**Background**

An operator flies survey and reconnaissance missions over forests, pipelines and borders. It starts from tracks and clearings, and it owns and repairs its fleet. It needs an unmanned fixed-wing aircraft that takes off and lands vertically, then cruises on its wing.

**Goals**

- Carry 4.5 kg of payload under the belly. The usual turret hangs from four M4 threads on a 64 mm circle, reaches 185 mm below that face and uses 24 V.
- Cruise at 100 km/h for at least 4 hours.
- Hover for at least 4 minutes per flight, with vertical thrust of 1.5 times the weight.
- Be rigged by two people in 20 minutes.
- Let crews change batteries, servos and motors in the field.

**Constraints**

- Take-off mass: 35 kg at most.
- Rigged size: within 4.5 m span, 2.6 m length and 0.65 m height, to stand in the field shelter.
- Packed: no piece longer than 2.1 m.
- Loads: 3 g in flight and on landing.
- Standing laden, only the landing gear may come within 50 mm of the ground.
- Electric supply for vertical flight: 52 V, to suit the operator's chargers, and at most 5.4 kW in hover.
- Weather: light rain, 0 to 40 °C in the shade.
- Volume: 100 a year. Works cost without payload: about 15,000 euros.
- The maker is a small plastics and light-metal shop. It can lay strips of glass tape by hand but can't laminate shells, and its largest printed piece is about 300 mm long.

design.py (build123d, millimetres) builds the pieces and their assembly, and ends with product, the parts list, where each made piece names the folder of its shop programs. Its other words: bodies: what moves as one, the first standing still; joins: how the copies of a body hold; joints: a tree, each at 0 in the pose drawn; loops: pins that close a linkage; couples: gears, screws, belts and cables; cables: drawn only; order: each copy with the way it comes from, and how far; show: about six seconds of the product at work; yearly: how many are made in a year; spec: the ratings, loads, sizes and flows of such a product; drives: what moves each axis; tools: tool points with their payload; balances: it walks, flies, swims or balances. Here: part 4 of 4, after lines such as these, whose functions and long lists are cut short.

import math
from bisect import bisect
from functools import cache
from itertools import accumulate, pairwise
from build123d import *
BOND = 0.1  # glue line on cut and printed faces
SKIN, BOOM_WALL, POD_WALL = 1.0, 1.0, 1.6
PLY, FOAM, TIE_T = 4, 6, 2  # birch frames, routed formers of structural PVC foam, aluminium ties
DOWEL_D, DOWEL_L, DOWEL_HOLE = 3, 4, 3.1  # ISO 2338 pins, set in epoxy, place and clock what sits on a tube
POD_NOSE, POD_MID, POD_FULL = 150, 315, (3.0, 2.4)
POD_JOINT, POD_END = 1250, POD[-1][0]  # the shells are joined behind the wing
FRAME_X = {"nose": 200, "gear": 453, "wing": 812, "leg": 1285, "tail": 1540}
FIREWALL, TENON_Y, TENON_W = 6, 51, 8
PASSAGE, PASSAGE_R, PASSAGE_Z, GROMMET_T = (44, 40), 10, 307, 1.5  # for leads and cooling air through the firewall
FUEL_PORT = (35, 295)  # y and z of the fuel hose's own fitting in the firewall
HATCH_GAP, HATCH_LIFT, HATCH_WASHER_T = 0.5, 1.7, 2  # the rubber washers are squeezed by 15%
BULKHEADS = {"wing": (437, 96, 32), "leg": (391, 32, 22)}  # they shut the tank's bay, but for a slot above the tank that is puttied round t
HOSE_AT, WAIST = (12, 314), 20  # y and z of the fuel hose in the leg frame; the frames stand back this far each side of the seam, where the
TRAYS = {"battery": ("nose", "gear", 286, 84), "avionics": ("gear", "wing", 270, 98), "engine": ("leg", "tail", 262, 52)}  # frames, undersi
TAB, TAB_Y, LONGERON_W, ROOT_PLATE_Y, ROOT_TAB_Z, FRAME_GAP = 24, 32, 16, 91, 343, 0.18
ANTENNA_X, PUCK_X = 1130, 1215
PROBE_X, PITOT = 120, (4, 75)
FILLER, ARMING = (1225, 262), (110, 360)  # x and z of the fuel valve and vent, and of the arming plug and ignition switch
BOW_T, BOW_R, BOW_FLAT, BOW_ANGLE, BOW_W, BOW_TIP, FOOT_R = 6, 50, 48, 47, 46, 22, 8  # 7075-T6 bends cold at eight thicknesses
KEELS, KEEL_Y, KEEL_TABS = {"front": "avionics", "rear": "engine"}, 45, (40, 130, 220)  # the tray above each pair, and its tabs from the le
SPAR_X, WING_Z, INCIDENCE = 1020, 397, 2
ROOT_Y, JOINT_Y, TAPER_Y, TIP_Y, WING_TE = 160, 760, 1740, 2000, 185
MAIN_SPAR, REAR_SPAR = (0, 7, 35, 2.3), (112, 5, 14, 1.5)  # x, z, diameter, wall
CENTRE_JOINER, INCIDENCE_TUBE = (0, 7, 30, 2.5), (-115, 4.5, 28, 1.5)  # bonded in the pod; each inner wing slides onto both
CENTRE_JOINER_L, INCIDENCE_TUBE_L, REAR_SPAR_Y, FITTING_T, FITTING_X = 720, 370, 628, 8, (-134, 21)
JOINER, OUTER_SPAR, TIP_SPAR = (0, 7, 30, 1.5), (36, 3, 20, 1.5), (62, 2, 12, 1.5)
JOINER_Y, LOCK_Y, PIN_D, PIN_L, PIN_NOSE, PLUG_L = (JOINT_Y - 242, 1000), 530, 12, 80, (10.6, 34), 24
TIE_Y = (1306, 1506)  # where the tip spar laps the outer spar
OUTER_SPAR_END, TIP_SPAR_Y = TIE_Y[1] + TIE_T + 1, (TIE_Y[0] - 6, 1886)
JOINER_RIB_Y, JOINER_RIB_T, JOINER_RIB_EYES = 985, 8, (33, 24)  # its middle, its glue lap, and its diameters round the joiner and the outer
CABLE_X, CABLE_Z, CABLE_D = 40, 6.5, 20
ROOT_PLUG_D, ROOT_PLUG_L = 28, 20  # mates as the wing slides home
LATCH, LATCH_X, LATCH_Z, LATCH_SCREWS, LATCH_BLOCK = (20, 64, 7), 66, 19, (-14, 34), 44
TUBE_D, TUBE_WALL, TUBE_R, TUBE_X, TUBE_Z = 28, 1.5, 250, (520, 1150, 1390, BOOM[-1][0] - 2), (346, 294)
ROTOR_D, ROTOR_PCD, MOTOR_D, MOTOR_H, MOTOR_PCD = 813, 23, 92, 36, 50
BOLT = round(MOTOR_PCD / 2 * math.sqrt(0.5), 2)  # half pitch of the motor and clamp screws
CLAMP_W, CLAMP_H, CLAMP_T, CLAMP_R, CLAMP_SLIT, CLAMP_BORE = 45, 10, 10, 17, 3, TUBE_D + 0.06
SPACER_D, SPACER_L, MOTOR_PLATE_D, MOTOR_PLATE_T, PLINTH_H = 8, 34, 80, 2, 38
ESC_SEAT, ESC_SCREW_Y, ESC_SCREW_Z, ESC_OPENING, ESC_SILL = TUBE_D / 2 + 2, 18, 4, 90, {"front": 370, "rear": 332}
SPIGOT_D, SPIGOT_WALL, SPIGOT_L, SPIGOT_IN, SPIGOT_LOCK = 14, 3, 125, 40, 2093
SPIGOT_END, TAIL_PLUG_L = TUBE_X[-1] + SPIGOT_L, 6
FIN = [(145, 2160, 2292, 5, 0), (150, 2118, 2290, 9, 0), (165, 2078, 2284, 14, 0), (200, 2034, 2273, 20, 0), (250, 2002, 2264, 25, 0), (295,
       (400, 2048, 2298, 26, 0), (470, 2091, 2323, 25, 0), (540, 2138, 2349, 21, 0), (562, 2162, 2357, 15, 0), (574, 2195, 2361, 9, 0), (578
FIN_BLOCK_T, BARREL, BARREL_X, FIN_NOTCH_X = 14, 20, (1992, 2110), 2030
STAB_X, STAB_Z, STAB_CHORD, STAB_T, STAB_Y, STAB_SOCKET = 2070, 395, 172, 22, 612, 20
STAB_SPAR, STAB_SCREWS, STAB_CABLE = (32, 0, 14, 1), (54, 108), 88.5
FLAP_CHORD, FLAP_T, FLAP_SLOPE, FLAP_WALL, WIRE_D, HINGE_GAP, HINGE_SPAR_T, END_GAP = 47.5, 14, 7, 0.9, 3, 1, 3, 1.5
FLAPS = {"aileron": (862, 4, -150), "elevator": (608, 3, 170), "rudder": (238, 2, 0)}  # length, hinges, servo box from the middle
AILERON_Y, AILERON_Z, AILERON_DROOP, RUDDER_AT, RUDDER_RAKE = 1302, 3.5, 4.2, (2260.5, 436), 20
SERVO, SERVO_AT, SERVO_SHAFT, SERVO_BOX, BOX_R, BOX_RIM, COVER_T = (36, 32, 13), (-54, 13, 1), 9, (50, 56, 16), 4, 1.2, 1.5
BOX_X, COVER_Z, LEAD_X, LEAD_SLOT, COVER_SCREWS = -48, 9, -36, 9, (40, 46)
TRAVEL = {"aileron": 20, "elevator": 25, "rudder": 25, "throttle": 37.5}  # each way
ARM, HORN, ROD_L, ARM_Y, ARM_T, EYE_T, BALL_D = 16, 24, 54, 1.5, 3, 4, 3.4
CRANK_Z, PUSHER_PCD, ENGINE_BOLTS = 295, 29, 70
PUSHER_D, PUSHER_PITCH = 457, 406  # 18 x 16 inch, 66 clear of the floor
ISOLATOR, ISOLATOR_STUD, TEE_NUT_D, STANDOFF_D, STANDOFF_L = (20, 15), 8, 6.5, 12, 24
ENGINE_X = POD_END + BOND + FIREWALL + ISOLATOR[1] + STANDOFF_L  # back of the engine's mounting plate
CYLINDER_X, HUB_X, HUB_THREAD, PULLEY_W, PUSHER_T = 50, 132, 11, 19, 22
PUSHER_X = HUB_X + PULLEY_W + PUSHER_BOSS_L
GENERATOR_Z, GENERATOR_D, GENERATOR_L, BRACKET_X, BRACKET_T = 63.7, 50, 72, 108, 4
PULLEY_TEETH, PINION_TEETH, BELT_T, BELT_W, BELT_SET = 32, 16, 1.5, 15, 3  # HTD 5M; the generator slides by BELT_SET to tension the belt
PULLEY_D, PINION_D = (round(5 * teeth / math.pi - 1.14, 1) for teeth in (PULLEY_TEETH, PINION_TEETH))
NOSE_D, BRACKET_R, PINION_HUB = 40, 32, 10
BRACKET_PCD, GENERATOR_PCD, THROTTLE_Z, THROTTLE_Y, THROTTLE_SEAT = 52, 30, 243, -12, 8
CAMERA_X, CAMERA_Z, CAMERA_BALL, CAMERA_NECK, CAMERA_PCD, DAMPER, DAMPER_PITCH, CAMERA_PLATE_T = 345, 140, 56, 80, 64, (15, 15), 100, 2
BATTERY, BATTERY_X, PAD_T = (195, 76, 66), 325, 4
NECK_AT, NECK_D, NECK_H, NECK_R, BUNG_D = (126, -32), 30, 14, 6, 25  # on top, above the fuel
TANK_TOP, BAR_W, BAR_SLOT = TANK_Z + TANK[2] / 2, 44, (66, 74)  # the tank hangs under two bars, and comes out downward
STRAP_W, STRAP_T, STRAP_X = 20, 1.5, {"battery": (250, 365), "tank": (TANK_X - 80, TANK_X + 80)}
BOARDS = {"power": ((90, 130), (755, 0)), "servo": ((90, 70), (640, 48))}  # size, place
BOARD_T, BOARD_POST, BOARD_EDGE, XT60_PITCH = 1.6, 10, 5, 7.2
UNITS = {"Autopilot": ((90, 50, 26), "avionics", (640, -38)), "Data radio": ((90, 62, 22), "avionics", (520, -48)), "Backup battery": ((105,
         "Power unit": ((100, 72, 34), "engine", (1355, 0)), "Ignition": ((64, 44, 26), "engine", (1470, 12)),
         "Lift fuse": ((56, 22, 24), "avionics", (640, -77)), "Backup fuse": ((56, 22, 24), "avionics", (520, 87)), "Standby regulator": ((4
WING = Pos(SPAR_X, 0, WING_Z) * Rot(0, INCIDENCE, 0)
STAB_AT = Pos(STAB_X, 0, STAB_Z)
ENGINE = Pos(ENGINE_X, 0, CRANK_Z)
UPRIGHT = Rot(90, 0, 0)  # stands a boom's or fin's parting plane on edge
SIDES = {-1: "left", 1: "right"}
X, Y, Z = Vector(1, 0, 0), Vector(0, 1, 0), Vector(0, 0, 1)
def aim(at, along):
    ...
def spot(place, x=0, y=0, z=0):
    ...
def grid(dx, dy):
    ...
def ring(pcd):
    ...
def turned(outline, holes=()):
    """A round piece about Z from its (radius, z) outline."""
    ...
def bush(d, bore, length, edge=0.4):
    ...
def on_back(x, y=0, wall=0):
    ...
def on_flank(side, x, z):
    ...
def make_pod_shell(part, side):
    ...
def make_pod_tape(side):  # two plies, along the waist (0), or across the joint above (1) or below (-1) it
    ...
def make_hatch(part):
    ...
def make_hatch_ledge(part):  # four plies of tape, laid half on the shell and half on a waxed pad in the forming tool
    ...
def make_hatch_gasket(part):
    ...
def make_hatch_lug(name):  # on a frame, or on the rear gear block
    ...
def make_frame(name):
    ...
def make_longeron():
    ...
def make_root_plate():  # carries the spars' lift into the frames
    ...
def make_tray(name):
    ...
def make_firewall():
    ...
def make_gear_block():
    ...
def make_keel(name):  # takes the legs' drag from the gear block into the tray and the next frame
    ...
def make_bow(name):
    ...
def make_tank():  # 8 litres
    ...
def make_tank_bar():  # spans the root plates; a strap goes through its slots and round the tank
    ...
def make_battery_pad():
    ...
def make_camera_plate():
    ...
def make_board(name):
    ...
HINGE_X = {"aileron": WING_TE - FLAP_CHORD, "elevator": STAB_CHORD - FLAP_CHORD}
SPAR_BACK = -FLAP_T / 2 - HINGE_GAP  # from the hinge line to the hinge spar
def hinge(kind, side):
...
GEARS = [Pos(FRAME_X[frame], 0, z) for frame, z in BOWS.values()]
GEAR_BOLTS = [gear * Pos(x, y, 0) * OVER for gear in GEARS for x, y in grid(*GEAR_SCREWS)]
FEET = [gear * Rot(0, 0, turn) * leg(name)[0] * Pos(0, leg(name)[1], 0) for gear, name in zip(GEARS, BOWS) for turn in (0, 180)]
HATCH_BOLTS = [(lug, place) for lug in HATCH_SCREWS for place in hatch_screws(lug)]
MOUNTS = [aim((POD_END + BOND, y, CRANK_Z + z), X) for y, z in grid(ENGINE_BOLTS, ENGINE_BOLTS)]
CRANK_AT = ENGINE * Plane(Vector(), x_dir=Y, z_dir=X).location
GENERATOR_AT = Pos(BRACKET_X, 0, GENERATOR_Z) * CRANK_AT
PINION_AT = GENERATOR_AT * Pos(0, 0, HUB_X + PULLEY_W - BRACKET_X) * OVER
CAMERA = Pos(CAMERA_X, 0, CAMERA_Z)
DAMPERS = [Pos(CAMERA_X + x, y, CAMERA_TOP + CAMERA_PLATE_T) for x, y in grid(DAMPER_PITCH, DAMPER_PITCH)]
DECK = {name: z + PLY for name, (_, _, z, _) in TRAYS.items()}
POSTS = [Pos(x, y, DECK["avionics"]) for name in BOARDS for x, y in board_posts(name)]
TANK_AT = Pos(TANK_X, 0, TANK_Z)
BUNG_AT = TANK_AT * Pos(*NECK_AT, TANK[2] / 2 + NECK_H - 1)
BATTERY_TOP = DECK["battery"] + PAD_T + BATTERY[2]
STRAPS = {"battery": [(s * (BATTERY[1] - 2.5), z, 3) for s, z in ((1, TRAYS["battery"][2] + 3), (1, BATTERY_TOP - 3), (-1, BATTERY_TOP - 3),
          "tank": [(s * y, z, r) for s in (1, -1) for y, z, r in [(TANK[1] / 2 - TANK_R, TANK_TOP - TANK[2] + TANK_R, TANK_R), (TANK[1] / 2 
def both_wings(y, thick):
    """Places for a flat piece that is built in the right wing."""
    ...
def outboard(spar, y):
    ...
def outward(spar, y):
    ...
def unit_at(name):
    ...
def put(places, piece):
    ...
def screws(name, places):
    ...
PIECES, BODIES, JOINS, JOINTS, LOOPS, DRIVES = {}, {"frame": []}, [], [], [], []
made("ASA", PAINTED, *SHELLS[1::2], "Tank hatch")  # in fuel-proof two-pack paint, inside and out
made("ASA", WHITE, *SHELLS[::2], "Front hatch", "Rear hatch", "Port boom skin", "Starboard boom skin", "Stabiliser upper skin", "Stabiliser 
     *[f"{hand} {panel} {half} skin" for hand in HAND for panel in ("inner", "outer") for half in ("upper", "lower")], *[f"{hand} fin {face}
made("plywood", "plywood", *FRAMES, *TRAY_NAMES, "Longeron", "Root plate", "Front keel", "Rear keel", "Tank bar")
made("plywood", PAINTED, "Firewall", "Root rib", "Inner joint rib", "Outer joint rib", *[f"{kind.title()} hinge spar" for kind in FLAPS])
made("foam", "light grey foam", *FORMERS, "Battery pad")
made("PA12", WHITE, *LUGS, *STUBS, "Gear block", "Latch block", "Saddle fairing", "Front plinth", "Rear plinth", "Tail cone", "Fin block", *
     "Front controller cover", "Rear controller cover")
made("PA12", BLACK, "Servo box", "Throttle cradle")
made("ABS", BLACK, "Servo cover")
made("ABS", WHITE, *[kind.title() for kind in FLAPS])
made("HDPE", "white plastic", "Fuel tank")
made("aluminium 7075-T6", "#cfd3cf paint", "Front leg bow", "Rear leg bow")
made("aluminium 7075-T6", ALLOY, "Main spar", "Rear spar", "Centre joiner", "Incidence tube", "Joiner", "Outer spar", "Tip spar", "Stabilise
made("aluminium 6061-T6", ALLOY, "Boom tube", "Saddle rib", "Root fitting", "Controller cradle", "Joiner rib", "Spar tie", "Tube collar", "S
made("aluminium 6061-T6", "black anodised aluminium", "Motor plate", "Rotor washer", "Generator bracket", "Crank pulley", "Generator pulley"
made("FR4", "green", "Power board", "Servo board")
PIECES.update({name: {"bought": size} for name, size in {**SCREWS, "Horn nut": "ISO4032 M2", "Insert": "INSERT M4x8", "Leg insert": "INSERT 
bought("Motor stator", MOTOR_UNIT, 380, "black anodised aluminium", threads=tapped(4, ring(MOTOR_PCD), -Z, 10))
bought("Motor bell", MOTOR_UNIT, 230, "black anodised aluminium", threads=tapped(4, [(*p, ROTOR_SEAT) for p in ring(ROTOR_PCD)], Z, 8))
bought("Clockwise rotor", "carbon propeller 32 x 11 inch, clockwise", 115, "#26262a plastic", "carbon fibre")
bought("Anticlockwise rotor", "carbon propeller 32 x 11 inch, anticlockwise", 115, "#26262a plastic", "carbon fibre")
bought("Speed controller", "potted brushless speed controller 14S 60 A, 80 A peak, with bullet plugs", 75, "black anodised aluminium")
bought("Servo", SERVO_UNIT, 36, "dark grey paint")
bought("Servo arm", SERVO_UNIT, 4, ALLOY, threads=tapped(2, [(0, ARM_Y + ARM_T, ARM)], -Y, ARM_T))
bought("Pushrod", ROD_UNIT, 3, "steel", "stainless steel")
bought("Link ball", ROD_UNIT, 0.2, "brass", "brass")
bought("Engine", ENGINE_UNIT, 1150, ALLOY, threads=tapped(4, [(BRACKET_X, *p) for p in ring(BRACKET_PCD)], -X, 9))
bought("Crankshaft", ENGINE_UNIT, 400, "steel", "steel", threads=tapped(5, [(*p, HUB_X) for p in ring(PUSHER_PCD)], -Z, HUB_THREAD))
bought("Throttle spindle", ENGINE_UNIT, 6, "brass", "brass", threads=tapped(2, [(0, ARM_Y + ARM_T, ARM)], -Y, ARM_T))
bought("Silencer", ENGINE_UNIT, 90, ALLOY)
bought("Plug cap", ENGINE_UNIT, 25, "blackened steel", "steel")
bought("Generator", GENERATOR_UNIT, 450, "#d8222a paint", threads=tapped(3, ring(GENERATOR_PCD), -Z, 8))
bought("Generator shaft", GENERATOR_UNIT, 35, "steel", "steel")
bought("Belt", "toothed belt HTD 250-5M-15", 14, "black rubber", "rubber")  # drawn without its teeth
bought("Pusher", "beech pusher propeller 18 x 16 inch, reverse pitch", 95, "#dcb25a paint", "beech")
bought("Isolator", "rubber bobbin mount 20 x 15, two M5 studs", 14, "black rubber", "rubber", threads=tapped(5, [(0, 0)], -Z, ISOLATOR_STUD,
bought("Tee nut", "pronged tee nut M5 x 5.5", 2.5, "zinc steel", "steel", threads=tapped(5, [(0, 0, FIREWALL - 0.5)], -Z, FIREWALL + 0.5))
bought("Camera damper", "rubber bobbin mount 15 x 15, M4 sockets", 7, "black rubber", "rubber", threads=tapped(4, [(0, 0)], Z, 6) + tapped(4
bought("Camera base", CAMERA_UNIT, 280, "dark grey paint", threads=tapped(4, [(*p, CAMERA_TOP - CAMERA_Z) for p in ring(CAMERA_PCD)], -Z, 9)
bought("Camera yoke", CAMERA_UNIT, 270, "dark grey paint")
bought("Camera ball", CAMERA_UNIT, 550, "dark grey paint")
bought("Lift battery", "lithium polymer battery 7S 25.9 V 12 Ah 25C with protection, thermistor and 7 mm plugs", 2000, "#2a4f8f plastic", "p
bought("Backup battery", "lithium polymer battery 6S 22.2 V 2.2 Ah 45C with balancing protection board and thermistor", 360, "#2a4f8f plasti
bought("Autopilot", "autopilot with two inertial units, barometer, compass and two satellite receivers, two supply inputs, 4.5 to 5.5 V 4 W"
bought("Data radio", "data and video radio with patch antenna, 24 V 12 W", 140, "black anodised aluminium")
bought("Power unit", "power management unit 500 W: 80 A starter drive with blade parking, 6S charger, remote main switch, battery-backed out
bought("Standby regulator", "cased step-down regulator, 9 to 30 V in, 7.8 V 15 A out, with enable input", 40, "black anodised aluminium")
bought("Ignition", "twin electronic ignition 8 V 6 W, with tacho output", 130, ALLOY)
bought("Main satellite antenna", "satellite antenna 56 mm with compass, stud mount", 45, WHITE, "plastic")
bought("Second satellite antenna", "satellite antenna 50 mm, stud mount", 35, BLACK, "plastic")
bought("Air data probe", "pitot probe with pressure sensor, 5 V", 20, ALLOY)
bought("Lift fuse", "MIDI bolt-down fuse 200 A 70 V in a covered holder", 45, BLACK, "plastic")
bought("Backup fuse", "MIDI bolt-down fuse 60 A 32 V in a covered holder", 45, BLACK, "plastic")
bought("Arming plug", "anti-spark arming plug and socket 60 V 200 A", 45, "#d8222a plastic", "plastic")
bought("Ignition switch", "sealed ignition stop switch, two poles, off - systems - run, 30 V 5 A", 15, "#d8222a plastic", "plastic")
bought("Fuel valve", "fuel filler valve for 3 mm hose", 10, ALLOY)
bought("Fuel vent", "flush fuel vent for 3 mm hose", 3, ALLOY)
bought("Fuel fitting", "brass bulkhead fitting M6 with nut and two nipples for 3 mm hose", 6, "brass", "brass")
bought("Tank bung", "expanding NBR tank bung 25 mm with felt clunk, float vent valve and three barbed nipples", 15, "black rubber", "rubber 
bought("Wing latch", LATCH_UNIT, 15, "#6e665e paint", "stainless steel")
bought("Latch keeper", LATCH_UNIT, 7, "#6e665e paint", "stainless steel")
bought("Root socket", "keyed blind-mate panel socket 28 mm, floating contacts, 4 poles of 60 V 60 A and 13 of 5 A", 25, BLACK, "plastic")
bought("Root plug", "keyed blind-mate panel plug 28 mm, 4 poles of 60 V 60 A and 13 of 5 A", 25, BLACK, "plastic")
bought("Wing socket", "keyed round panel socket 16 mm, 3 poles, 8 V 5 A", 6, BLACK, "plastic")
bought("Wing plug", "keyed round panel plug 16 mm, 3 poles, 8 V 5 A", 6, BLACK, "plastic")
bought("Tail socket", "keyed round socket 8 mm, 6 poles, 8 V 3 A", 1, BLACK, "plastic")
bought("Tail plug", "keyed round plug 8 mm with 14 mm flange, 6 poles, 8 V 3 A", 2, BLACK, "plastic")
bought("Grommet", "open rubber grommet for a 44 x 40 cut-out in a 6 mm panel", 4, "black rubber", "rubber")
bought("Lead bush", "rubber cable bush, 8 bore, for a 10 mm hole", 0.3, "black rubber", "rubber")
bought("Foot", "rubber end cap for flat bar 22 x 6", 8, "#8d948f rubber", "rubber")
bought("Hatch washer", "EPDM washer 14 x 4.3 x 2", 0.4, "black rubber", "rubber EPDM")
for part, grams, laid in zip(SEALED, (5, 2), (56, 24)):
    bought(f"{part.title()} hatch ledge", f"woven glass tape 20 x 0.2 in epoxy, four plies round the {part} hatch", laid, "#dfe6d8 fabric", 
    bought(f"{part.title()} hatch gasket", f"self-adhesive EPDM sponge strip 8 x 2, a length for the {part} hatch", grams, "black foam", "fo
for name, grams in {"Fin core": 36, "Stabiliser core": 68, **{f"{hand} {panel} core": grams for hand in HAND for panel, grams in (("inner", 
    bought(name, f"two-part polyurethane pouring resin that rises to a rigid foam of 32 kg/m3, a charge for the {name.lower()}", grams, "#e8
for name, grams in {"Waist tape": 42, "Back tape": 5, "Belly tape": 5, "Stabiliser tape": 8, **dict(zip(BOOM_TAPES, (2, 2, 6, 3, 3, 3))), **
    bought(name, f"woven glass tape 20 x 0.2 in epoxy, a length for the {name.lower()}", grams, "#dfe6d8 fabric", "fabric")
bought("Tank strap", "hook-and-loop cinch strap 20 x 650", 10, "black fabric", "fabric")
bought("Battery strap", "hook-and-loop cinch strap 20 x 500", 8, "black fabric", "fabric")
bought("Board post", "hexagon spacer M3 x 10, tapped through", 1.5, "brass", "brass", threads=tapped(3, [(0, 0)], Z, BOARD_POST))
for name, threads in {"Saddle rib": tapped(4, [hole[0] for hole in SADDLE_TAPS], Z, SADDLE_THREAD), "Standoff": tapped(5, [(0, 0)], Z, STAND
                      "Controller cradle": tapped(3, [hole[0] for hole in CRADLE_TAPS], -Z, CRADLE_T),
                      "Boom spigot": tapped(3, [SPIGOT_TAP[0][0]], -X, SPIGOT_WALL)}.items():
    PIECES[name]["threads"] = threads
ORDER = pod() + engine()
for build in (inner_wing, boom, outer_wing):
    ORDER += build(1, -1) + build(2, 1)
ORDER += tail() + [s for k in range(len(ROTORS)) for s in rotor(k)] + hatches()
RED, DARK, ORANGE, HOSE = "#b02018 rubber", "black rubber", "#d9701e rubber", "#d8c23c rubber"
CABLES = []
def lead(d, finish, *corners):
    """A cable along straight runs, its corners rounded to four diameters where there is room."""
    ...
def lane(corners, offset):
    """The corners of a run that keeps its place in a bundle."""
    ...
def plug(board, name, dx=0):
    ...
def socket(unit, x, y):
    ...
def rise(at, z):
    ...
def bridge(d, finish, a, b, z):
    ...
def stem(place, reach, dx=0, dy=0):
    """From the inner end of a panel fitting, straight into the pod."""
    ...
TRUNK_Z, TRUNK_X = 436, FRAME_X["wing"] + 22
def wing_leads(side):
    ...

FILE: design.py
def pod_leads():
    back, high, arming, switch = BATTERY_X + BATTERY[0] / 2, BATTERY_TOP - 18, on_flank(-1, *ARMING), on_flank(1, *ARMING)
    beside = lambda side, z: [(198, side * 58, z), (230, side * 87, z), (422, side * 87, z), (448, side * 66, z)]  # from the nose past a lift battery, not over it
    lead(8, DARK, (back, -28, high), (back + 30, -28, high), (back + 30, 28, high), (back, 28, high))
    fuse_in, fuse_out = (socket("Lift fuse", x, 0) for x in (-18, 18))
    lead(8, RED, (back, -52, high), (540, -52, high), *rise(fuse_in, high)[::-1])
    lead(8, RED, *rise(fuse_out, high + 12), *beside(-1, high + 12)[::-1], *stem(arming, 40, dy=-4)[::-1])
    lead(8, RED, *stem(arming, 40, dy=4), *beside(-1, high + 24), (690, -80, high + 24), *rise(plug("power", "plus"), high + 24)[::-1])
    lead(8, DARK, (back, 52, high), (560, 52, high), (600, 8, high), *rise(plug("power", "minus"), high)[::-1])
    lead(2.5, DARK, *stem(switch, 30, dy=4), *beside(1, 351), *rise(socket("Standby regulator", 14, 0), 351)[::-1])
    for d, a, b, z in ((5.5, socket("Backup battery", -30, 4), socket("Backup fuse", -18, 0), 330), (4, socket("Backup fuse", 22, 4), socket("Standby regulator", -14, 6), 322),
                       (4, socket("Standby regulator", -14, -6), plug("servo", "backup"), 330),
                       (4, socket("Autopilot", 12, 18), plug("servo", "signals"), 322), (3, socket("Autopilot", -14, 18), plug("servo", "5 V"), 318),
                       (2.5, socket("Autopilot", 26, -18), plug("power", "sense"), 316), (3, socket("Autopilot", -36, -12), socket("Data radio", 34, -10), 316)):
        bridge(d, DARK, a, b, z)
    gap = TRAYS["battery"][2] - 4.5
    lead(4, DARK, (CAMERA_X, 0, CAMERA_TOP), (CAMERA_X, 0, gap), (FRAME_X["gear"], 0, gap - 1.5), (520, 4, gap), spot(unit_at("Data radio"), 0, UNITS["Data radio"][0][1] / 2, gap - DECK["avionics"]))
    lead(3, DARK, *stem(on_back(PROBE_X), 24), (FRAME_X["gear"], 0, 385), *rise(socket("Autopilot", -36, 14), 385)[::-1])
    lead(3, DARK, *stem(on_back(ANTENNA_X), 13), (SPAR_X, -14, 448), (TRUNK_X, -14, 448), *rise(socket("Autopilot", 0, 0), 448)[::-1])
    lead(3, DARK, *stem(on_back(PUCK_X), 16), (ANTENNA_X + 20, 16, 430), (SPAR_X, 14, 448), (TRUNK_X, 14, 448), *rise(socket("Autopilot", -12, 0), 448)[::-1])
    trunk = [(TRUNK_X, 0, TRUNK_Z - 3), (SPAR_X + 40, 0, TRUNK_Z - 3), (FRAME_X["leg"] - 35, 0, BULKHEADS["leg"][0]), (FRAME_X["leg"] + 15, 0, BULKHEADS["leg"][0])]
    lanes = lambda i, k: lane(trunk, Vector(0, 6 * i, 6 * k))
    for d, finish, start, i, k, x in ((3, RED, socket("Data radio", 20, 14), -1, -1, -24), (3, DARK, socket("Autopilot", 20, 4), -1, 0, -12), (4, RED, plug("servo", "main"), -1, 1, 0),
                                      (5.5, DARK, socket("Backup battery", 20, -14), 0, -1, -24), (5.5, RED, socket("Backup fuse", 14, -4), 0, 0, -12)):
        run = lanes(i, k)
        lead(d, finish, *rise(start, run[0].Z), *run, *rise(socket("Power unit", x, 16 * i), run[-1].Z)[::-1])
    for dy, k, end in ((0, -1, rise(socket("Power unit", -18, 16), trunk[-1][2] - 6)), (-4, 0, rise(socket("Ignition", -20, 10), 350))):
        run = lanes(1, k)
        lead(3, RED, *stem(switch, 30, dy=dy), *beside(1, 356 - 1.25 * dy), (700, 84, run[0].Z - 30), (760, 74, run[0].Z - 16), (800, 6, run[0].Z), *run[1:], *end[::-1])
    wall, run, servo = POD_END - 30, lanes(0, 1), spot(THROTTLE_SERVO, SERVO[0] - SERVO_SHAFT, -SERVO[1] / 2, 0)
    lead(3, ORANGE, *rise(plug("servo", len(CONTROLS)), run[0].Z), *run, run[-1] + X * 50, (FRAME_X["tail"] - 60, -8, 335), (wall, -12, CRANK_Z - 3), *rise(servo, CRANK_Z - 3)[::-1])
    between, engine = ENGINE_X - 18, lambda x, y, z: spot(ENGINE, x, y, z)
    for d, finish, y, low in ((4.5, RED, -5.5, 0), (4.5, DARK, 0, 0), (4.5, ORANGE, 5.5, 0), (2.5, DARK, 0, 6)):
        z, top = CRANK_Z + 25 - low, GENERATOR_Z - low
        lead(d, finish, *rise(socket("Power unit", 30 + low, y), z + 2), (wall, y, z), (between + low, y, z), (between + low, y, CRANK_Z + top), engine(BRACKET_X - GENERATOR_L, y, top))
    for s in SIDES:
        cap = engine(CYLINDER_X + 5 * s - 9, s * (HEAD_Y + 14), 0)
        lead(5, DARK, *rise(socket("Ignition", 12, 14 * s - 2), CRANK_Z + 16), (wall, s * 13, CRANK_Z + 14), (between, s * 13, CRANK_Z + 14), (between, cap.Y, cap.Z), cap)
    lead(2.5, DARK, *rise(socket("Ignition", 24, -6), CRANK_Z + 10), (wall, 0, CRANK_Z + 10), engine(0, 0, 10))
    bridge(2.5, DARK, socket("Ignition", -26, 2), socket("Power unit", 42, 14), 316)
    nipple, down = lambda x, y: spot(BUNG_AT, x, y, 8), FILLER[0]
    carburettor, port = Vector(SPINDLE.position.X - 14, 10, THROTTLE_Z - 5), POD_END + BOND + FIREWALL
    lead(5, HOSE, *rise(nipple(5, 5), 416), (down, -27, 404), (down, -27, 350), (down + 15, *HOSE_AT), (FRAME_X["leg"] + 60, *HOSE_AT), (FRAME_X["tail"] - 110, 38, 305), (FRAME_X["tail"] - 20, 34, 302), (wall, *FUEL_PORT), (port - 18, *FUEL_PORT))
    lead(5, HOSE, (port + 8, *FUEL_PORT), (ENGINE_X - 9, *FUEL_PORT), (ENGINE_X - 9, *tuple(carburettor)[1:]), carburettor)
    lead(5, HOSE, *rise(nipple(5, -5), 416), (down, -45, 404), (down, -45, 300), *stem(on_flank(-1, *FILLER), 20)[::-1])
    lead(5, HOSE, *rise(nipple(-6, 0), 441), (nipple(-6, 0).X, 45, 441), (down, 45, 404), (down, 45, 300), *stem(on_flank(1, *FILLER), 20)[::-1])


# Lift rail, 52 V, 115 A in hover and 230 A for seconds: two 7S packs in series, the 200 A fuse, the arming plug, the power board. Nothing else feeds it, so the plug stops all four rotors.
#   Each lift motor: its speed controller under a cover in the boom (60 A, 80 A peak), fed by two 4 mm2 silicone wires from an XT60 outlet, with a signal lead from the autopilot; three 4 mm2 phases to the stator.
#   Every lead of a side passes the root socket and plug, which part as the inner wing slides off with its boom.
# System rail, 22 V, 80 A for 3 s: the backup battery, its 60 A fuse and two 6 mm2 wires to the power unit, which charges it and runs on it while the engine stands; a two-core branch to the standby regulator.
# Generator, 21 to 88 V, 500 W: three 4 mm2 phases and a Hall lead to the power unit. As a starter, 80 A x 0.056 N m/A x 32/16 give 9 N m at the crank.
#   For vertical take-off and landing the engine is stopped, and the power unit parks the pusher level by the Hall sensors and the crank pickup.
# Ignition switch: off; systems (enables the power unit and the standby regulator); run (also feeds the ignition). It is the stop for the engine.
# 24 V, 2 A, from the power unit: the data radio, and through it the camera's lead to the pan and tilt motors, whose drivers and slip ring are in the camera.
# 8 V, 15 A, from the power unit, or 7.8 V from the standby regulator, through the servo board's diodes: seven servos, each behind its own 3 A fuse, on a three-core lead with plugs at the servo and at each joint of the airframe.
# 8 V, 1 A, from the power unit through the ignition switch: the ignition, with two plug leads and the crank pickup's lead.
#   Its two-core tacho lead repeats the pickup's pulse to the power unit, which takes from it the engine's speed and the index that it counts the Hall edges from.
# 5 V, 2 A, twice, to the autopilot's two inputs: from the power unit, with its data lead, and from the servo board's regulator. The autopilot feeds the air data probe and both antennas and reads the lift rail's divider.
# Fuel, in petrol-proof hose of 3 bore: filler valve to tank, tank to carburettor through its own fitting in the firewall, and from the float valve over a riser loop to the vent outside the pod. The hoses are drawn as cables
# Leads of several cores are drawn as one cable, and bundles without their braided sleeves and ties
pod_leads()
for side in HANDS:
    wing_leads(side)

if __name__ == "__main__":
    assembly = Compound(children=[
        make_pod_shell("front", 1),  # Front back shell-1
        make_pod_shell("front", -1),  # Front belly shell-1
        make_pod_shell("rear", 1),  # Rear back shell-1
        make_pod_shell("rear", -1),  # Rear belly shell-1
        make_hatch("front"),  # Front hatch-1
        make_hatch("rear"),  # Rear hatch-1
        make_hatch("tank"),  # Tank hatch-1
        make_hatch_ledge("front"),  # Front hatch ledge-1
        make_hatch_ledge("rear"),  # Rear hatch ledge-1
        make_hatch_gasket("front"),  # Front hatch gasket-1
        make_hatch_gasket("rear"),  # Rear hatch gasket-1
        make_pod_tape(0),  # Waist tape-1
        make_pod_tape(1),  # Back tape-1
        make_pod_tape(-1),  # Belly tape-1
        make_frame("nose"),  # Nose frame-1
        make_frame("gear"),  # Gear frame-1
        make_frame("wing"),  # Wing frame-1
        make_frame("leg"),  # Leg frame-1
        make_frame("tail"),  # Tail frame-1
        make_tray("battery"),  # Battery tray-1
        make_tray("avionics"),  # Avionics tray-1
        make_tray("engine"),  # Engine tray-1
        make_hatch_lug("nose"),  # Nose hatch lug-1
        make_hatch_lug("gear"),  # Gear hatch lug-1
        make_hatch_lug("wing"),  # Wing hatch lug-1
        make_hatch_lug("leg"),  # Leg hatch lug-1
        make_hatch_lug("tail"),  # Tail hatch lug-1
        make_hatch_lug("front tank"),  # Front tank hatch lug-1
        make_hatch_lug("rear tank"),  # Rear tank hatch lug-1
        *put([Pos(0, 0, POD_MID) * OVER, Pos(0, 0, POD_MID)], make_longeron()),  # Longeron
        *put([Pos(0, side * (ROOT_PLATE_Y + PLY / 2), 0) for side in HANDS], make_root_plate()),  # Root plate
        make_firewall(),  # Firewall-1
        Pos(POD_END + BOND, 0, PASSAGE_Z) * make_grommet(),  # Grommet-1
        aim((POD_END + BOND + FIREWALL, *FUEL_PORT), X) * make_fuel_fitting(),  # Fuel fitting-1
        *put([Pos(0, side * KEEL_Y, 0) for side in HANDS], make_keel("front")),  # Front keel
        *put([Pos(0, side * KEEL_Y, 0) for side in HANDS], make_keel("rear")),  # Rear keel
        *put(GEARS, make_gear_block()),  # Gear block
        GEARS[0] * make_bow("front"),  # Front leg bow-1
        GEARS[1] * make_bow("rear"),  # Rear leg bow-1
        *put(FEET, make_foot()),  # Foot
        *put(GEAR_BOLTS, make_sleeve(6, 5, -10, 0)),  # Leg insert
        *screws("Leg screw", [place * Pos(0, 0, BOW_T) for place in GEAR_BOLTS]),  # Leg screw
        *put([place * Pos(0, 0, -POD_WALL - HATCH_LIFT) for _, place in HATCH_BOLTS] + [place * Pos(0, 0, -FIN_BLOCK_T / 2) for place in STAB_BOLTS], make_sleeve(5, 4, -8, 0)),  # Insert
        *put([place * Pos(0, 0, -POD_WALL - HATCH_LIFT) for _, place in HATCH_BOLTS], make_sleeve(14, 4.3, 0, HATCH_WASHER_T)),  # Hatch washer
        *screws("Hatch screw", [place for _, place in HATCH_BOLTS]),  # Hatch screw
        on_back(ANTENNA_X) * make_stud(56, 22, 8, 0.6),  # Main satellite antenna-1
        on_back(PUCK_X) * make_stud(50, 13, 8),  # Second satellite antenna-1
        on_back(PROBE_X) * make_probe(),  # Air data probe-1
        on_flank(-1, *ARMING) * make_stud(26, 9, 16),  # Arming plug-1
        on_flank(1, *ARMING) * make_stud(26, 9, 16),  # Ignition switch-1
        on_flank(-1, *FILLER) * make_stud(18, 3, 12),  # Fuel valve-1
        on_flank(1, *FILLER) * make_stud(12, 2, 8),  # Fuel vent-1
        *put([Pos(x, 0, TANK_TOP) for x in STRAP_X["tank"]], make_tank_bar()),  # Tank bar
        TANK_AT * make_tank(),  # Fuel tank-1
        BUNG_AT * make_stud(34, 8, BUNG_D + 0.6),  # Tank bung-1
        *put([Pos(x, 0, 0) for x in STRAP_X["tank"]], make_band(STRAPS["tank"], STRAP_T, STRAP_W)),  # Tank strap
        Pos(BATTERY_X, 0, DECK["battery"]) * make_battery_pad(),  # Battery pad-1
        *put([Pos(BATTERY_X, side * (BATTERY[1] / 2 + 0.5), DECK["battery"] + PAD_T) for side in HANDS], make_case(BATTERY, 4)),  # Lift battery
        *put([Pos(x, 0, 0) for x in STRAP_X["battery"]], make_band(STRAPS["battery"], STRAP_T, STRAP_W)),  # Battery strap
        unit_at("Autopilot") * make_case(UNITS["Autopilot"][0]),  # Autopilot-1
        unit_at("Data radio") * make_case(UNITS["Data radio"][0]),  # Data radio-1

        unit_at("Backup battery") * make_case(UNITS["Backup battery"][0]),  # Backup battery-1
        unit_at("Power unit") * make_case(UNITS["Power unit"][0]),  # Power unit-1
        unit_at("Ignition") * make_case(UNITS["Ignition"][0]),  # Ignition-1
        unit_at("Lift fuse") * make_case(UNITS["Lift fuse"][0]),  # Lift fuse-1
        unit_at("Backup fuse") * make_case(UNITS["Backup fuse"][0]),  # Backup fuse-1
        unit_at("Standby regulator") * make_case(UNITS["Standby regulator"][0]),  # Standby regulator-1
        Pos(*BOARDS["power"][1], DECK["avionics"] + BOARD_POST) * make_board("power"),  # Power board-1
        Pos(*BOARDS["servo"][1], DECK["avionics"] + BOARD_POST) * make_board("servo"),  # Servo board-1
        *put(POSTS, make_hexagon(5.5, 3, BOARD_POST)),  # Board post
        *screws("Board screw", [place * Pos(0, 0, BOARD_POST + BOARD_T) for place in POSTS]),  # Board screw
        *screws("Post screw", [place * Pos(0, 0, -PLY) * OVER for place in POSTS]),  # Post screw
        *put(DAMPERS, make_bobbin(DAMPER, 4)),  # Camera damper
        *screws("Damper screw", [place * Pos(0, 0, DAMPER[1] + PLY) for place in DAMPERS]),  # Damper screw
        Pos(CAMERA_X, 0, CAMERA_TOP) * make_camera_plate(),  # Camera plate-1
        *screws("Plate screw", [place * Pos(0, 0, -CAMERA_PLATE_T) * OVER for place in DAMPERS]),  # Plate screw
        *screws("Camera screw", [Pos(CAMERA_X + x, y, CAMERA_TOP + CAMERA_PLATE_T) for x, y in ring(CAMERA_PCD)]),  # Camera screw
        CAMERA * make_camera_base(),  # Camera base-1
        CAMERA * make_camera_yoke(),  # Camera yoke-1
        CAMERA * make_camera_ball(),  # Camera ball-1
        WING * make_stub(-1, "front"),  # Left front stub-1
        WING * make_stub(-1, "rear"),  # Left rear stub-1
        WING * make_stub(1, "front"),  # Right front stub-1
        WING * make_stub(1, "rear"),  # Right rear stub-1
        WING * Pos(CENTRE_JOINER[0], -CENTRE_JOINER_L / 2, CENTRE_JOINER[1]) * make_centre_joiner(),  # Centre joiner-1
        WING * Pos(INCIDENCE_TUBE[0], -INCIDENCE_TUBE_L / 2, INCIDENCE_TUBE[1]) * make_incidence_tube(),  # Incidence tube-1
        *put(outward((CABLE_X, CABLE_Z), ROOT_Y - ROOT_PLUG_L), turned(bush(ROOT_PLUG_D - BOND, 0, ROOT_PLUG_L, 1))),  # Root socket
        *put(outward((CABLE_X, CABLE_Z), ROOT_Y + BOND), turned(bush(ROOT_PLUG_D - BOND, 0, ROOT_PLUG_L, 1))),  # Root plug
        *put(outboard(MAIN_SPAR, SPAR_Y), make_main_spar()),  # Main spar
        *put([WING * Pos(0, side * FITTING_Y, 0) for side in HANDS], make_root_fitting()),  # Root fitting
        *put(SPAR_PINS + COLLAR_PINS, turned(bush(DOWEL_D, 0, DOWEL_L, 0.3))),  # Dowel
        *put(outboard(REAR_SPAR, REAR_SPAR_Y), make_rear_spar()),  # Rear spar
        WING * make_wing_skin("inner", 1, -1),  # Left inner upper skin-1
        WING * make_wing_skin("inner", -1, -1),  # Left inner lower skin-1
        WING * make_wing_skin("outer", 1, -1),  # Left outer upper skin-1
        WING * make_wing_skin("outer", -1, -1),  # Left outer lower skin-1
        WING * make_wing_skin("inner", 1, 1),  # Right inner upper skin-1
        WING * make_wing_skin("inner", -1, 1),  # Right inner lower skin-1
        WING * make_wing_skin("outer", 1, 1),  # Right outer upper skin-1
        WING * make_wing_skin("outer", -1, 1),  # Right outer lower skin-1
        WING * make_inner_core(-1),  # Left inner core-1
        WING * make_inner_core(1),  # Right inner core-1
        WING * make_outer_core(-1),  # Left outer core-1
        WING * make_outer_core(1),  # Right outer core-1
        WING * make_nose_tape("inner", -1),  # Left inner tape-1
        WING * make_nose_tape("inner", 1),  # Right inner tape-1
        WING * make_nose_tape("outer", -1),  # Left outer tape-1
        WING * make_nose_tape("outer", 1),  # Right outer tape-1
        *put(both_wings(ROOT_Y + BOND, PLY), make_root_rib()),  # Root rib
        *put(both_wings(INNER_END + BOND, PLY), make_inner_joint_rib()),  # Inner joint rib
        *put(both_wings(JOINT_Y + BOND, PLY), make_outer_joint_rib()),  # Outer joint rib
        *put([WING * Pos(0, side * JOINER_RIB_Y, 0) for side in HANDS], make_joiner_rib()),  # Joiner rib
        *put([boom * Pos(0, s * BOLT, 0) for boom in BOOMS for s in SIDES], make_saddle_rib()),  # Saddle rib
        *put([place * Pos(-LATCH_X, 0, -LATCH_Z) for place in LATCHES], make_latch_block()),  # Latch block
        *put(LATCHES, make_latch()),  # Wing latch
        *put(LATCHES, make_latch_keeper()),  # Latch keeper
        *screws("Latch screw", [place * Pos(0, y, 1.5) for place in LATCHES for y in LATCH_SCREWS]),  # Latch screw
        *put(outboard(JOINER, JOINER_Y[0]), make_joiner()),  # Joiner
        *put(outward(JOINER, JOINER_Y[0]), make_joiner_plug()),  # Joiner plug
        *put(outboard(OUTER_SPAR, JOINT_Y + BOND), make_outer_spar()),  # Outer spar
        *put(outboard(TIP_SPAR, TIP_SPAR_Y[0]), make_tip_spar()),  # Tip spar
        *put([WING * Pos(0, side * y - TIE_T * (side < 0), 0) for side in HANDS for y in TIE_Y], make_spar_tie()),  # Spar tie
        *put(outward(REAR_SPAR, PIN_Y), make_incidence_pin()),  # Incidence pin
        *put(outward(AILERON_LEAD, JOINT_Y - BOND - CONNECTOR_L), turned(bush(CONNECTOR_D - BOND, 0, CONNECTOR_L, 1))),  # Wing socket
        *put(outward(AILERON_LEAD, JOINT_Y + BOND), turned(bush(CONNECTOR_D - BOND, 0, CONNECTOR_L, 1))),  # Wing plug
        *screws("Lock screw", [place * Pos(0, 0, MAIN_SPAR[2] / 2) for place in outboard(MAIN_SPAR, LOCK_Y)] + [place * Pos(0, 0, FIN_BLOCK_T / 2) for place in STAB_BOLTS]),  # Lock screw
        *put(BOOMS, make_boom_tube()),  # Boom tube
        *put(LYING, make_boom_skin(1)),  # Port boom skin
        *put(LYING, make_boom_skin(-1)),  # Starboard boom skin
        *put(LYING, make_boom_tape(0)),  # Boom tape A
        *put(LYING, make_boom_tape(1)),  # Boom tape B
        *put(LYING, make_boom_tape(2)),  # Boom tape C
        *put(LYING, make_boom_tape(3)),  # Boom tape D
        *put(LYING, make_boom_tape(4)),  # Boom tape E
        *put(LYING, make_boom_tape(5)),  # Boom tape F
        *put([place * Pos(TUBE_PORT[0]) for place in BOOMS], make_lead_bush()),  # Lead bush
        *put(CLAMPS, make_collar()),  # Tube collar
        *put([place * Pos(0, 0, -CLAMP_H - SPACER_L) for place in CLAMP_BOLTS], make_spacer()),  # Spacer
        *screws("Clamp screw", [place * Pos(0, 0, CLAMP_H) for place in CLAMP_BOLTS]),  # Clamp screw
        *put(BOOMS, make_saddle_fairing()),  # Saddle fairing
        *put([place * Pos(0, 0, MOTOR_PLATE_T) for place in MOTORS[:2]], make_plinth("front")),  # Front plinth
        *put([place * Pos(0, 0, MOTOR_PLATE_T) for place in MOTORS[2:]], make_plinth("rear")),  # Rear plinth
        *put(MOTORS, make_motor_plate()),  # Motor plate
        *put(MOTORS, make_motor_stator()),  # Motor stator
        *put(BELLS, make_motor_bell()),  # Motor bell
        *put([BELLS[k] * Pos(0, 0, ROTOR_SEAT) for k in (0, 3)], make_propeller(ROTOR_D, 36, ROTOR_HUB, ROTOR_PCD, 4.3, 280, -1)),  # Clockwise rotor
        *put([BELLS[k] * Pos(0, 0, ROTOR_SEAT) for k in (1, 2)], make_propeller(ROTOR_D, 36, ROTOR_HUB, ROTOR_PCD, 4.3, 280, 1)),  # Anticlockwise rotor
        *put([place * Pos(0, 0, ROTOR_SEAT - ROTOR_HUB) * OVER for place in BELLS], make_rotor_washer()),  # Rotor washer
        *screws("Rotor screw", [place * Pos(x, y, ROTOR_SEAT - ROTOR_HUB - 3) * OVER for place in BELLS for x, y in ring(ROTOR_PCD)]),  # Rotor screw
        *put(ESCS, make_esc_cradle()),  # Controller cradle
        *put([place * Pos(0, 0, ESC_SEAT) for place in ESCS], make_esc()),  # Speed controller
        *put(BOOMS, make_esc_cover("front")),  # Front controller cover
        *put(BOOMS, make_esc_cover("rear")),  # Rear controller cover
        *screws("Controller cover screw", [place * Pos(0, s * ESC_SCREW_Y, ESC_SEAT + ESC_SCREW_Z) for place in ESCS for s in SIDES]),  # Controller cover screw
        *put(SPIGOTS, make_spigot_bush()),  # Spigot bush
        *put([place * Pos(0, 0, -SPIGOT_IN) * UPRIGHT for place in SPIGOTS], make_spigot()),  # Boom spigot
        *screws("Spigot screw", [place * Pos(BARREL / 2, 0, SPIGOT_LOCK - TUBE_X[-1]) * ALONG_X for place in SPIGOTS]),  # Spigot screw
        *put([place * Pos(0, 0, SPIGOT_L - TAIL_PLUG_L) for place in SPIGOTS], turned(bush(SPIGOT_D - 2 * SPIGOT_WALL - BOND, 0, TAIL_PLUG_L))),  # Tail socket
        *put([place * Pos(0, 0, SPIGOT_L + BOND) for place in SPIGOTS], turned(bush(SPIGOT_D + 0.2, 0, TAIL_PLUG_L))),  # Tail plug
        *put(BOOMS, make_tail_cone()),  # Tail cone
        *put(BOOMS, make_fin_block()),  # Fin block
        *put(BOOMS, make_former(0)),  # Boom former A
        *put(BOOMS, make_former(1)),  # Boom former B
        *put(BOOMS, make_former(2)),  # Boom former C
        *put(BOOMS, make_former(3)),  # Boom former D
        LYING[0] * make_fin_skin(-1, True),  # Left fin inner skin-1
        LYING[0] * make_fin_skin(-1, False),  # Left fin outer skin-1
        LYING[1] * make_fin_skin(1, True),  # Right fin inner skin-1
        LYING[1] * make_fin_skin(1, False),  # Right fin outer skin-1
        *put(LYING, make_fin_core()),  # Fin core
        STAB_AT * make_stab_skin(1),  # Stabiliser upper skin-1
        STAB_AT * make_stab_skin(-1),  # Stabiliser lower skin-1
        STAB_AT * make_stab_core(),  # Stabiliser core-1
        STAB_AT * make_nose_tape("stabiliser"),  # Stabiliser tape-1
        STAB_AT * Pos(STAB_SPAR[0], -STAB_Y - STAB_SOCKET, 0) * make_stab_spar(),  # Stabiliser spar-1
        STAB_AT * make_stab_fitting(-1),  # Left stabiliser fitting-1
        STAB_AT * make_stab_fitting(1),  # Right stabiliser fitting-1
        *put([WING * Pos(HINGE_X["aileron"] + (2 * SPAR_BACK - HINGE_SPAR_T) * (side < 0), side * AILERON_Y, AILERON_Z) * Rot(0, 0, 90 - 90 * side) for side in HANDS], make_hinge_spar("aileron")),  # Aileron hinge spar
        STAB_AT * Pos(HINGE_X["elevator"], 0, 0) * make_hinge_spar("elevator"),  # Elevator hinge spar-1
        *put([place * hinge("rudder", 1) for place in LYING], make_hinge_spar("rudder")),  # Rudder hinge spar
        *put([link["flap"] for link in LINKS[0:2]], make_flap("aileron")),  # Aileron
        *put([link["flap"] * Pos(0, -FLAPS["aileron"][0] / 2, 0) for link in LINKS[0:2]], make_hinge_wire("aileron")),  # Aileron hinge wire
        *put([link["flap"] for link in LINKS[2:4]], make_flap("elevator")),  # Elevator
        *put([link["flap"] * Pos(0, -FLAPS["elevator"][0] / 2, 0) for link in LINKS[2:4]], make_hinge_wire("elevator")),  # Elevator hinge wire
        *put([link["flap"] for link in LINKS[4:6]], make_flap("rudder")),  # Rudder
        *put([link["flap"] * Pos(0, -FLAPS["rudder"][0] / 2, 0) for link in LINKS[4:6]], make_hinge_wire("rudder")),  # Rudder hinge wire
        *put([place for _, place in TONGUES], make_hinge_tongue()),  # Hinge tongue
        *put([link["horn"] for link in LINKS], make_horn()),  # Horn
        *put([link["station"] for link in LINKS], make_servo_box()),  # Servo box
        *put([link["station"] for link in LINKS], make_servo_cover()),  # Servo cover
        *screws("Cover screw", [link["station"] * Pos(BOX_X + x, y, COVER_Z) for link in LINKS for x, y in grid(*COVER_SCREWS)]),  # Cover screw
        *put([link["servo"] for link in ALL_LINKS], make_servo()),  # Servo
        *put([link["arm"] for link in ALL_LINKS], make_lever()),  # Servo arm
        *put([link["rod"] for link in ALL_LINKS], make_pushrod()),  # Pushrod
        *put([link["rod"] * Pos(x, 0, 0) * ALONG_Y for link in ALL_LINKS for x in (0, ROD_L)], make_link_ball()),  # Link ball
        *screws("Arm screw", [link["rod"] * Pos(0, EYE_T + BOND, 0) * ALONG_Y for link in ALL_LINKS] + [THROTTLE["rod"] * Pos(ROD_L, EYE_T + BOND, 0) * ALONG_Y]),  # Arm screw
        *screws("Horn screw", [link["rod"] * Pos(ROD_L, EYE_T + BOND, 0) * ALONG_Y for link in LINKS]),  # Horn screw
        *put([link["horn"] * Pos(0, LINK_Y - 1.6, HORN) * ALONG_Y for link in LINKS], make_hexagon(4, 2, 1.6)),  # Horn nut
        THROTTLE_SERVO * make_throttle_cradle(),  # Throttle cradle-1
        *put(MOUNTS, make_tee_nut()),  # Tee nut
        *put([place * Pos(0, 0, FIREWALL) for place in MOUNTS], make_bobbin(ISOLATOR, 5, ISOLATOR_STUD)),  # Isolator
        *put([place * Pos(0, 0, FIREWALL + ISOLATOR[1]) for place in MOUNTS], make_standoff()),  # Standoff
        *screws("Engine screw", [place * Pos(0, 0, FIREWALL + ISOLATOR[1] + STANDOFF_L + 5) for place in MOUNTS]),  # Engine screw
        ENGINE * make_engine(),  # Engine-1
        CRANK_AT * make_crank(),  # Crankshaft-1
        SPINDLE * Rot(0, -90, 0) * make_lever(),  # Throttle spindle-1
        *put([ENGINE * Pos(CYLINDER_X + 5 * s, s * SILENCER[0], SILENCER[1]) for s in SIDES], make_silencer()),  # Silencer
        *put([ENGINE * aim((CYLINDER_X + 5 * s, s * HEAD_Y, 0), Y * s) for s in SIDES], turned(bush(18, 0, 26, 2))),  # Plug cap
        ENGINE * make_generator_bracket(),  # Generator bracket-1
        *screws("Bracket screw", [CRANK_AT * Pos(x, y, BRACKET_X + BRACKET_T) for x, y in ring(BRACKET_PCD)]),  # Bracket screw
        GENERATOR_AT * make_generator(),  # Generator-1
        GENERATOR_AT * make_generator_shaft(),  # Generator shaft-1
        *screws("Generator screw", [GENERATOR_AT * Pos(x, y, BRACKET_T) for x, y in ring(GENERATOR_PCD)]),  # Generator screw
        PINION_AT * make_pinion(),  # Generator pulley-1
        PINION_AT * Pos(9.5, 0, PULLEY_W + PINION_HUB / 2) * ALONG_X * make_sleeve(4, 0, -6, 0),  # Set screw-1
        CRANK_AT * Pos(0, 0, HUB_X) * make_pulley(),  # Crank pulley-1
        ENGINE * Pos(HUB_X + PULLEY_W / 2, 0, 0) * make_band([(0, 0, PULLEY_D / 2), (0, GENERATOR_Z, PINION_D / 2)], BELT_T, BELT_W),  # Belt-1
        CRANK_AT * Pos(0, 0, PUSHER_X + PUSHER_T) * make_propeller(PUSHER_D, 46, PUSHER_T, PUSHER_PCD, 5.3, PUSHER_PITCH, -1),  # Pusher-1
        CRANK_AT * Pos(0, 0, PUSHER_X + PUSHER_T) * make_pusher_washer(),  # Pusher washer-1
        *screws("Pusher screw", [CRANK_AT * Pos(x, y, PUSHER_X + PUSHER_T + 4) for x, y in ring(PUSHER_PCD)]),  # Pusher screw
    ])

LIFT = {f"{SIDES[side]} {end} rotor": -1 if k in (0, 3) else 1 for k, (end, side) in enumerate(ROTORS)}
SURFACES = {f"{SIDES[side]} {kind}": TRAVEL[kind] * (1 if kind == "elevator" else side) for kind, side in CONTROLS}
product = {
    "name": "Twin-boom VTOL reconnaissance drone",
    "yearly": 100,
    "pieces": PIECES, "bodies": BODIES, "joins": JOINS, "joints": JOINTS, "loops": LOOPS, "drives": DRIVES,
    "couples": [{"follows": "generator", "drive": "pusher", "between": ["Generator pulley-1", "Crank pulley-1"], "belt": "Belt-1"}],
    "tools": [{"on": "Battery tray-1", "at": [CAMERA_X, 0, CAMERA_TOP], "payload_kg": 4.5}],
    "balances": True,  # it flies; on the ground it stands on its four feet
    "cables": CABLES,
    "order": ORDER,
    "show": [{"move": {**SURFACES, "throttle": 30}, "seconds": 0.8},
             {"move": {**{name: -angle for name, angle in SURFACES.items()}, "throttle": -30}, "seconds": 0.8},
             {"move": {**{name: 0 for name in SURFACES}, **{name: 1440 * turn for name, turn in LIFT.items()}, "camera tilt": -60}, "seconds": 2.2, "steady": True},
             {"move": {**{name: 2160 * turn for name, turn in LIFT.items()}, "pusher": 2160, "throttle": 35, "camera pan": 200, "camera tilt": -90}, "seconds": 2.2, "steady": True}],
    "spec": {"size": [2342, 2 * TIP_Y, FIN[-1][0]], "grams": 25600, "volts": 52, "watts": 5400, "hot": {"Engine-1": 180}},  # at the cylinder heads; the crankcase runs far cooler
}
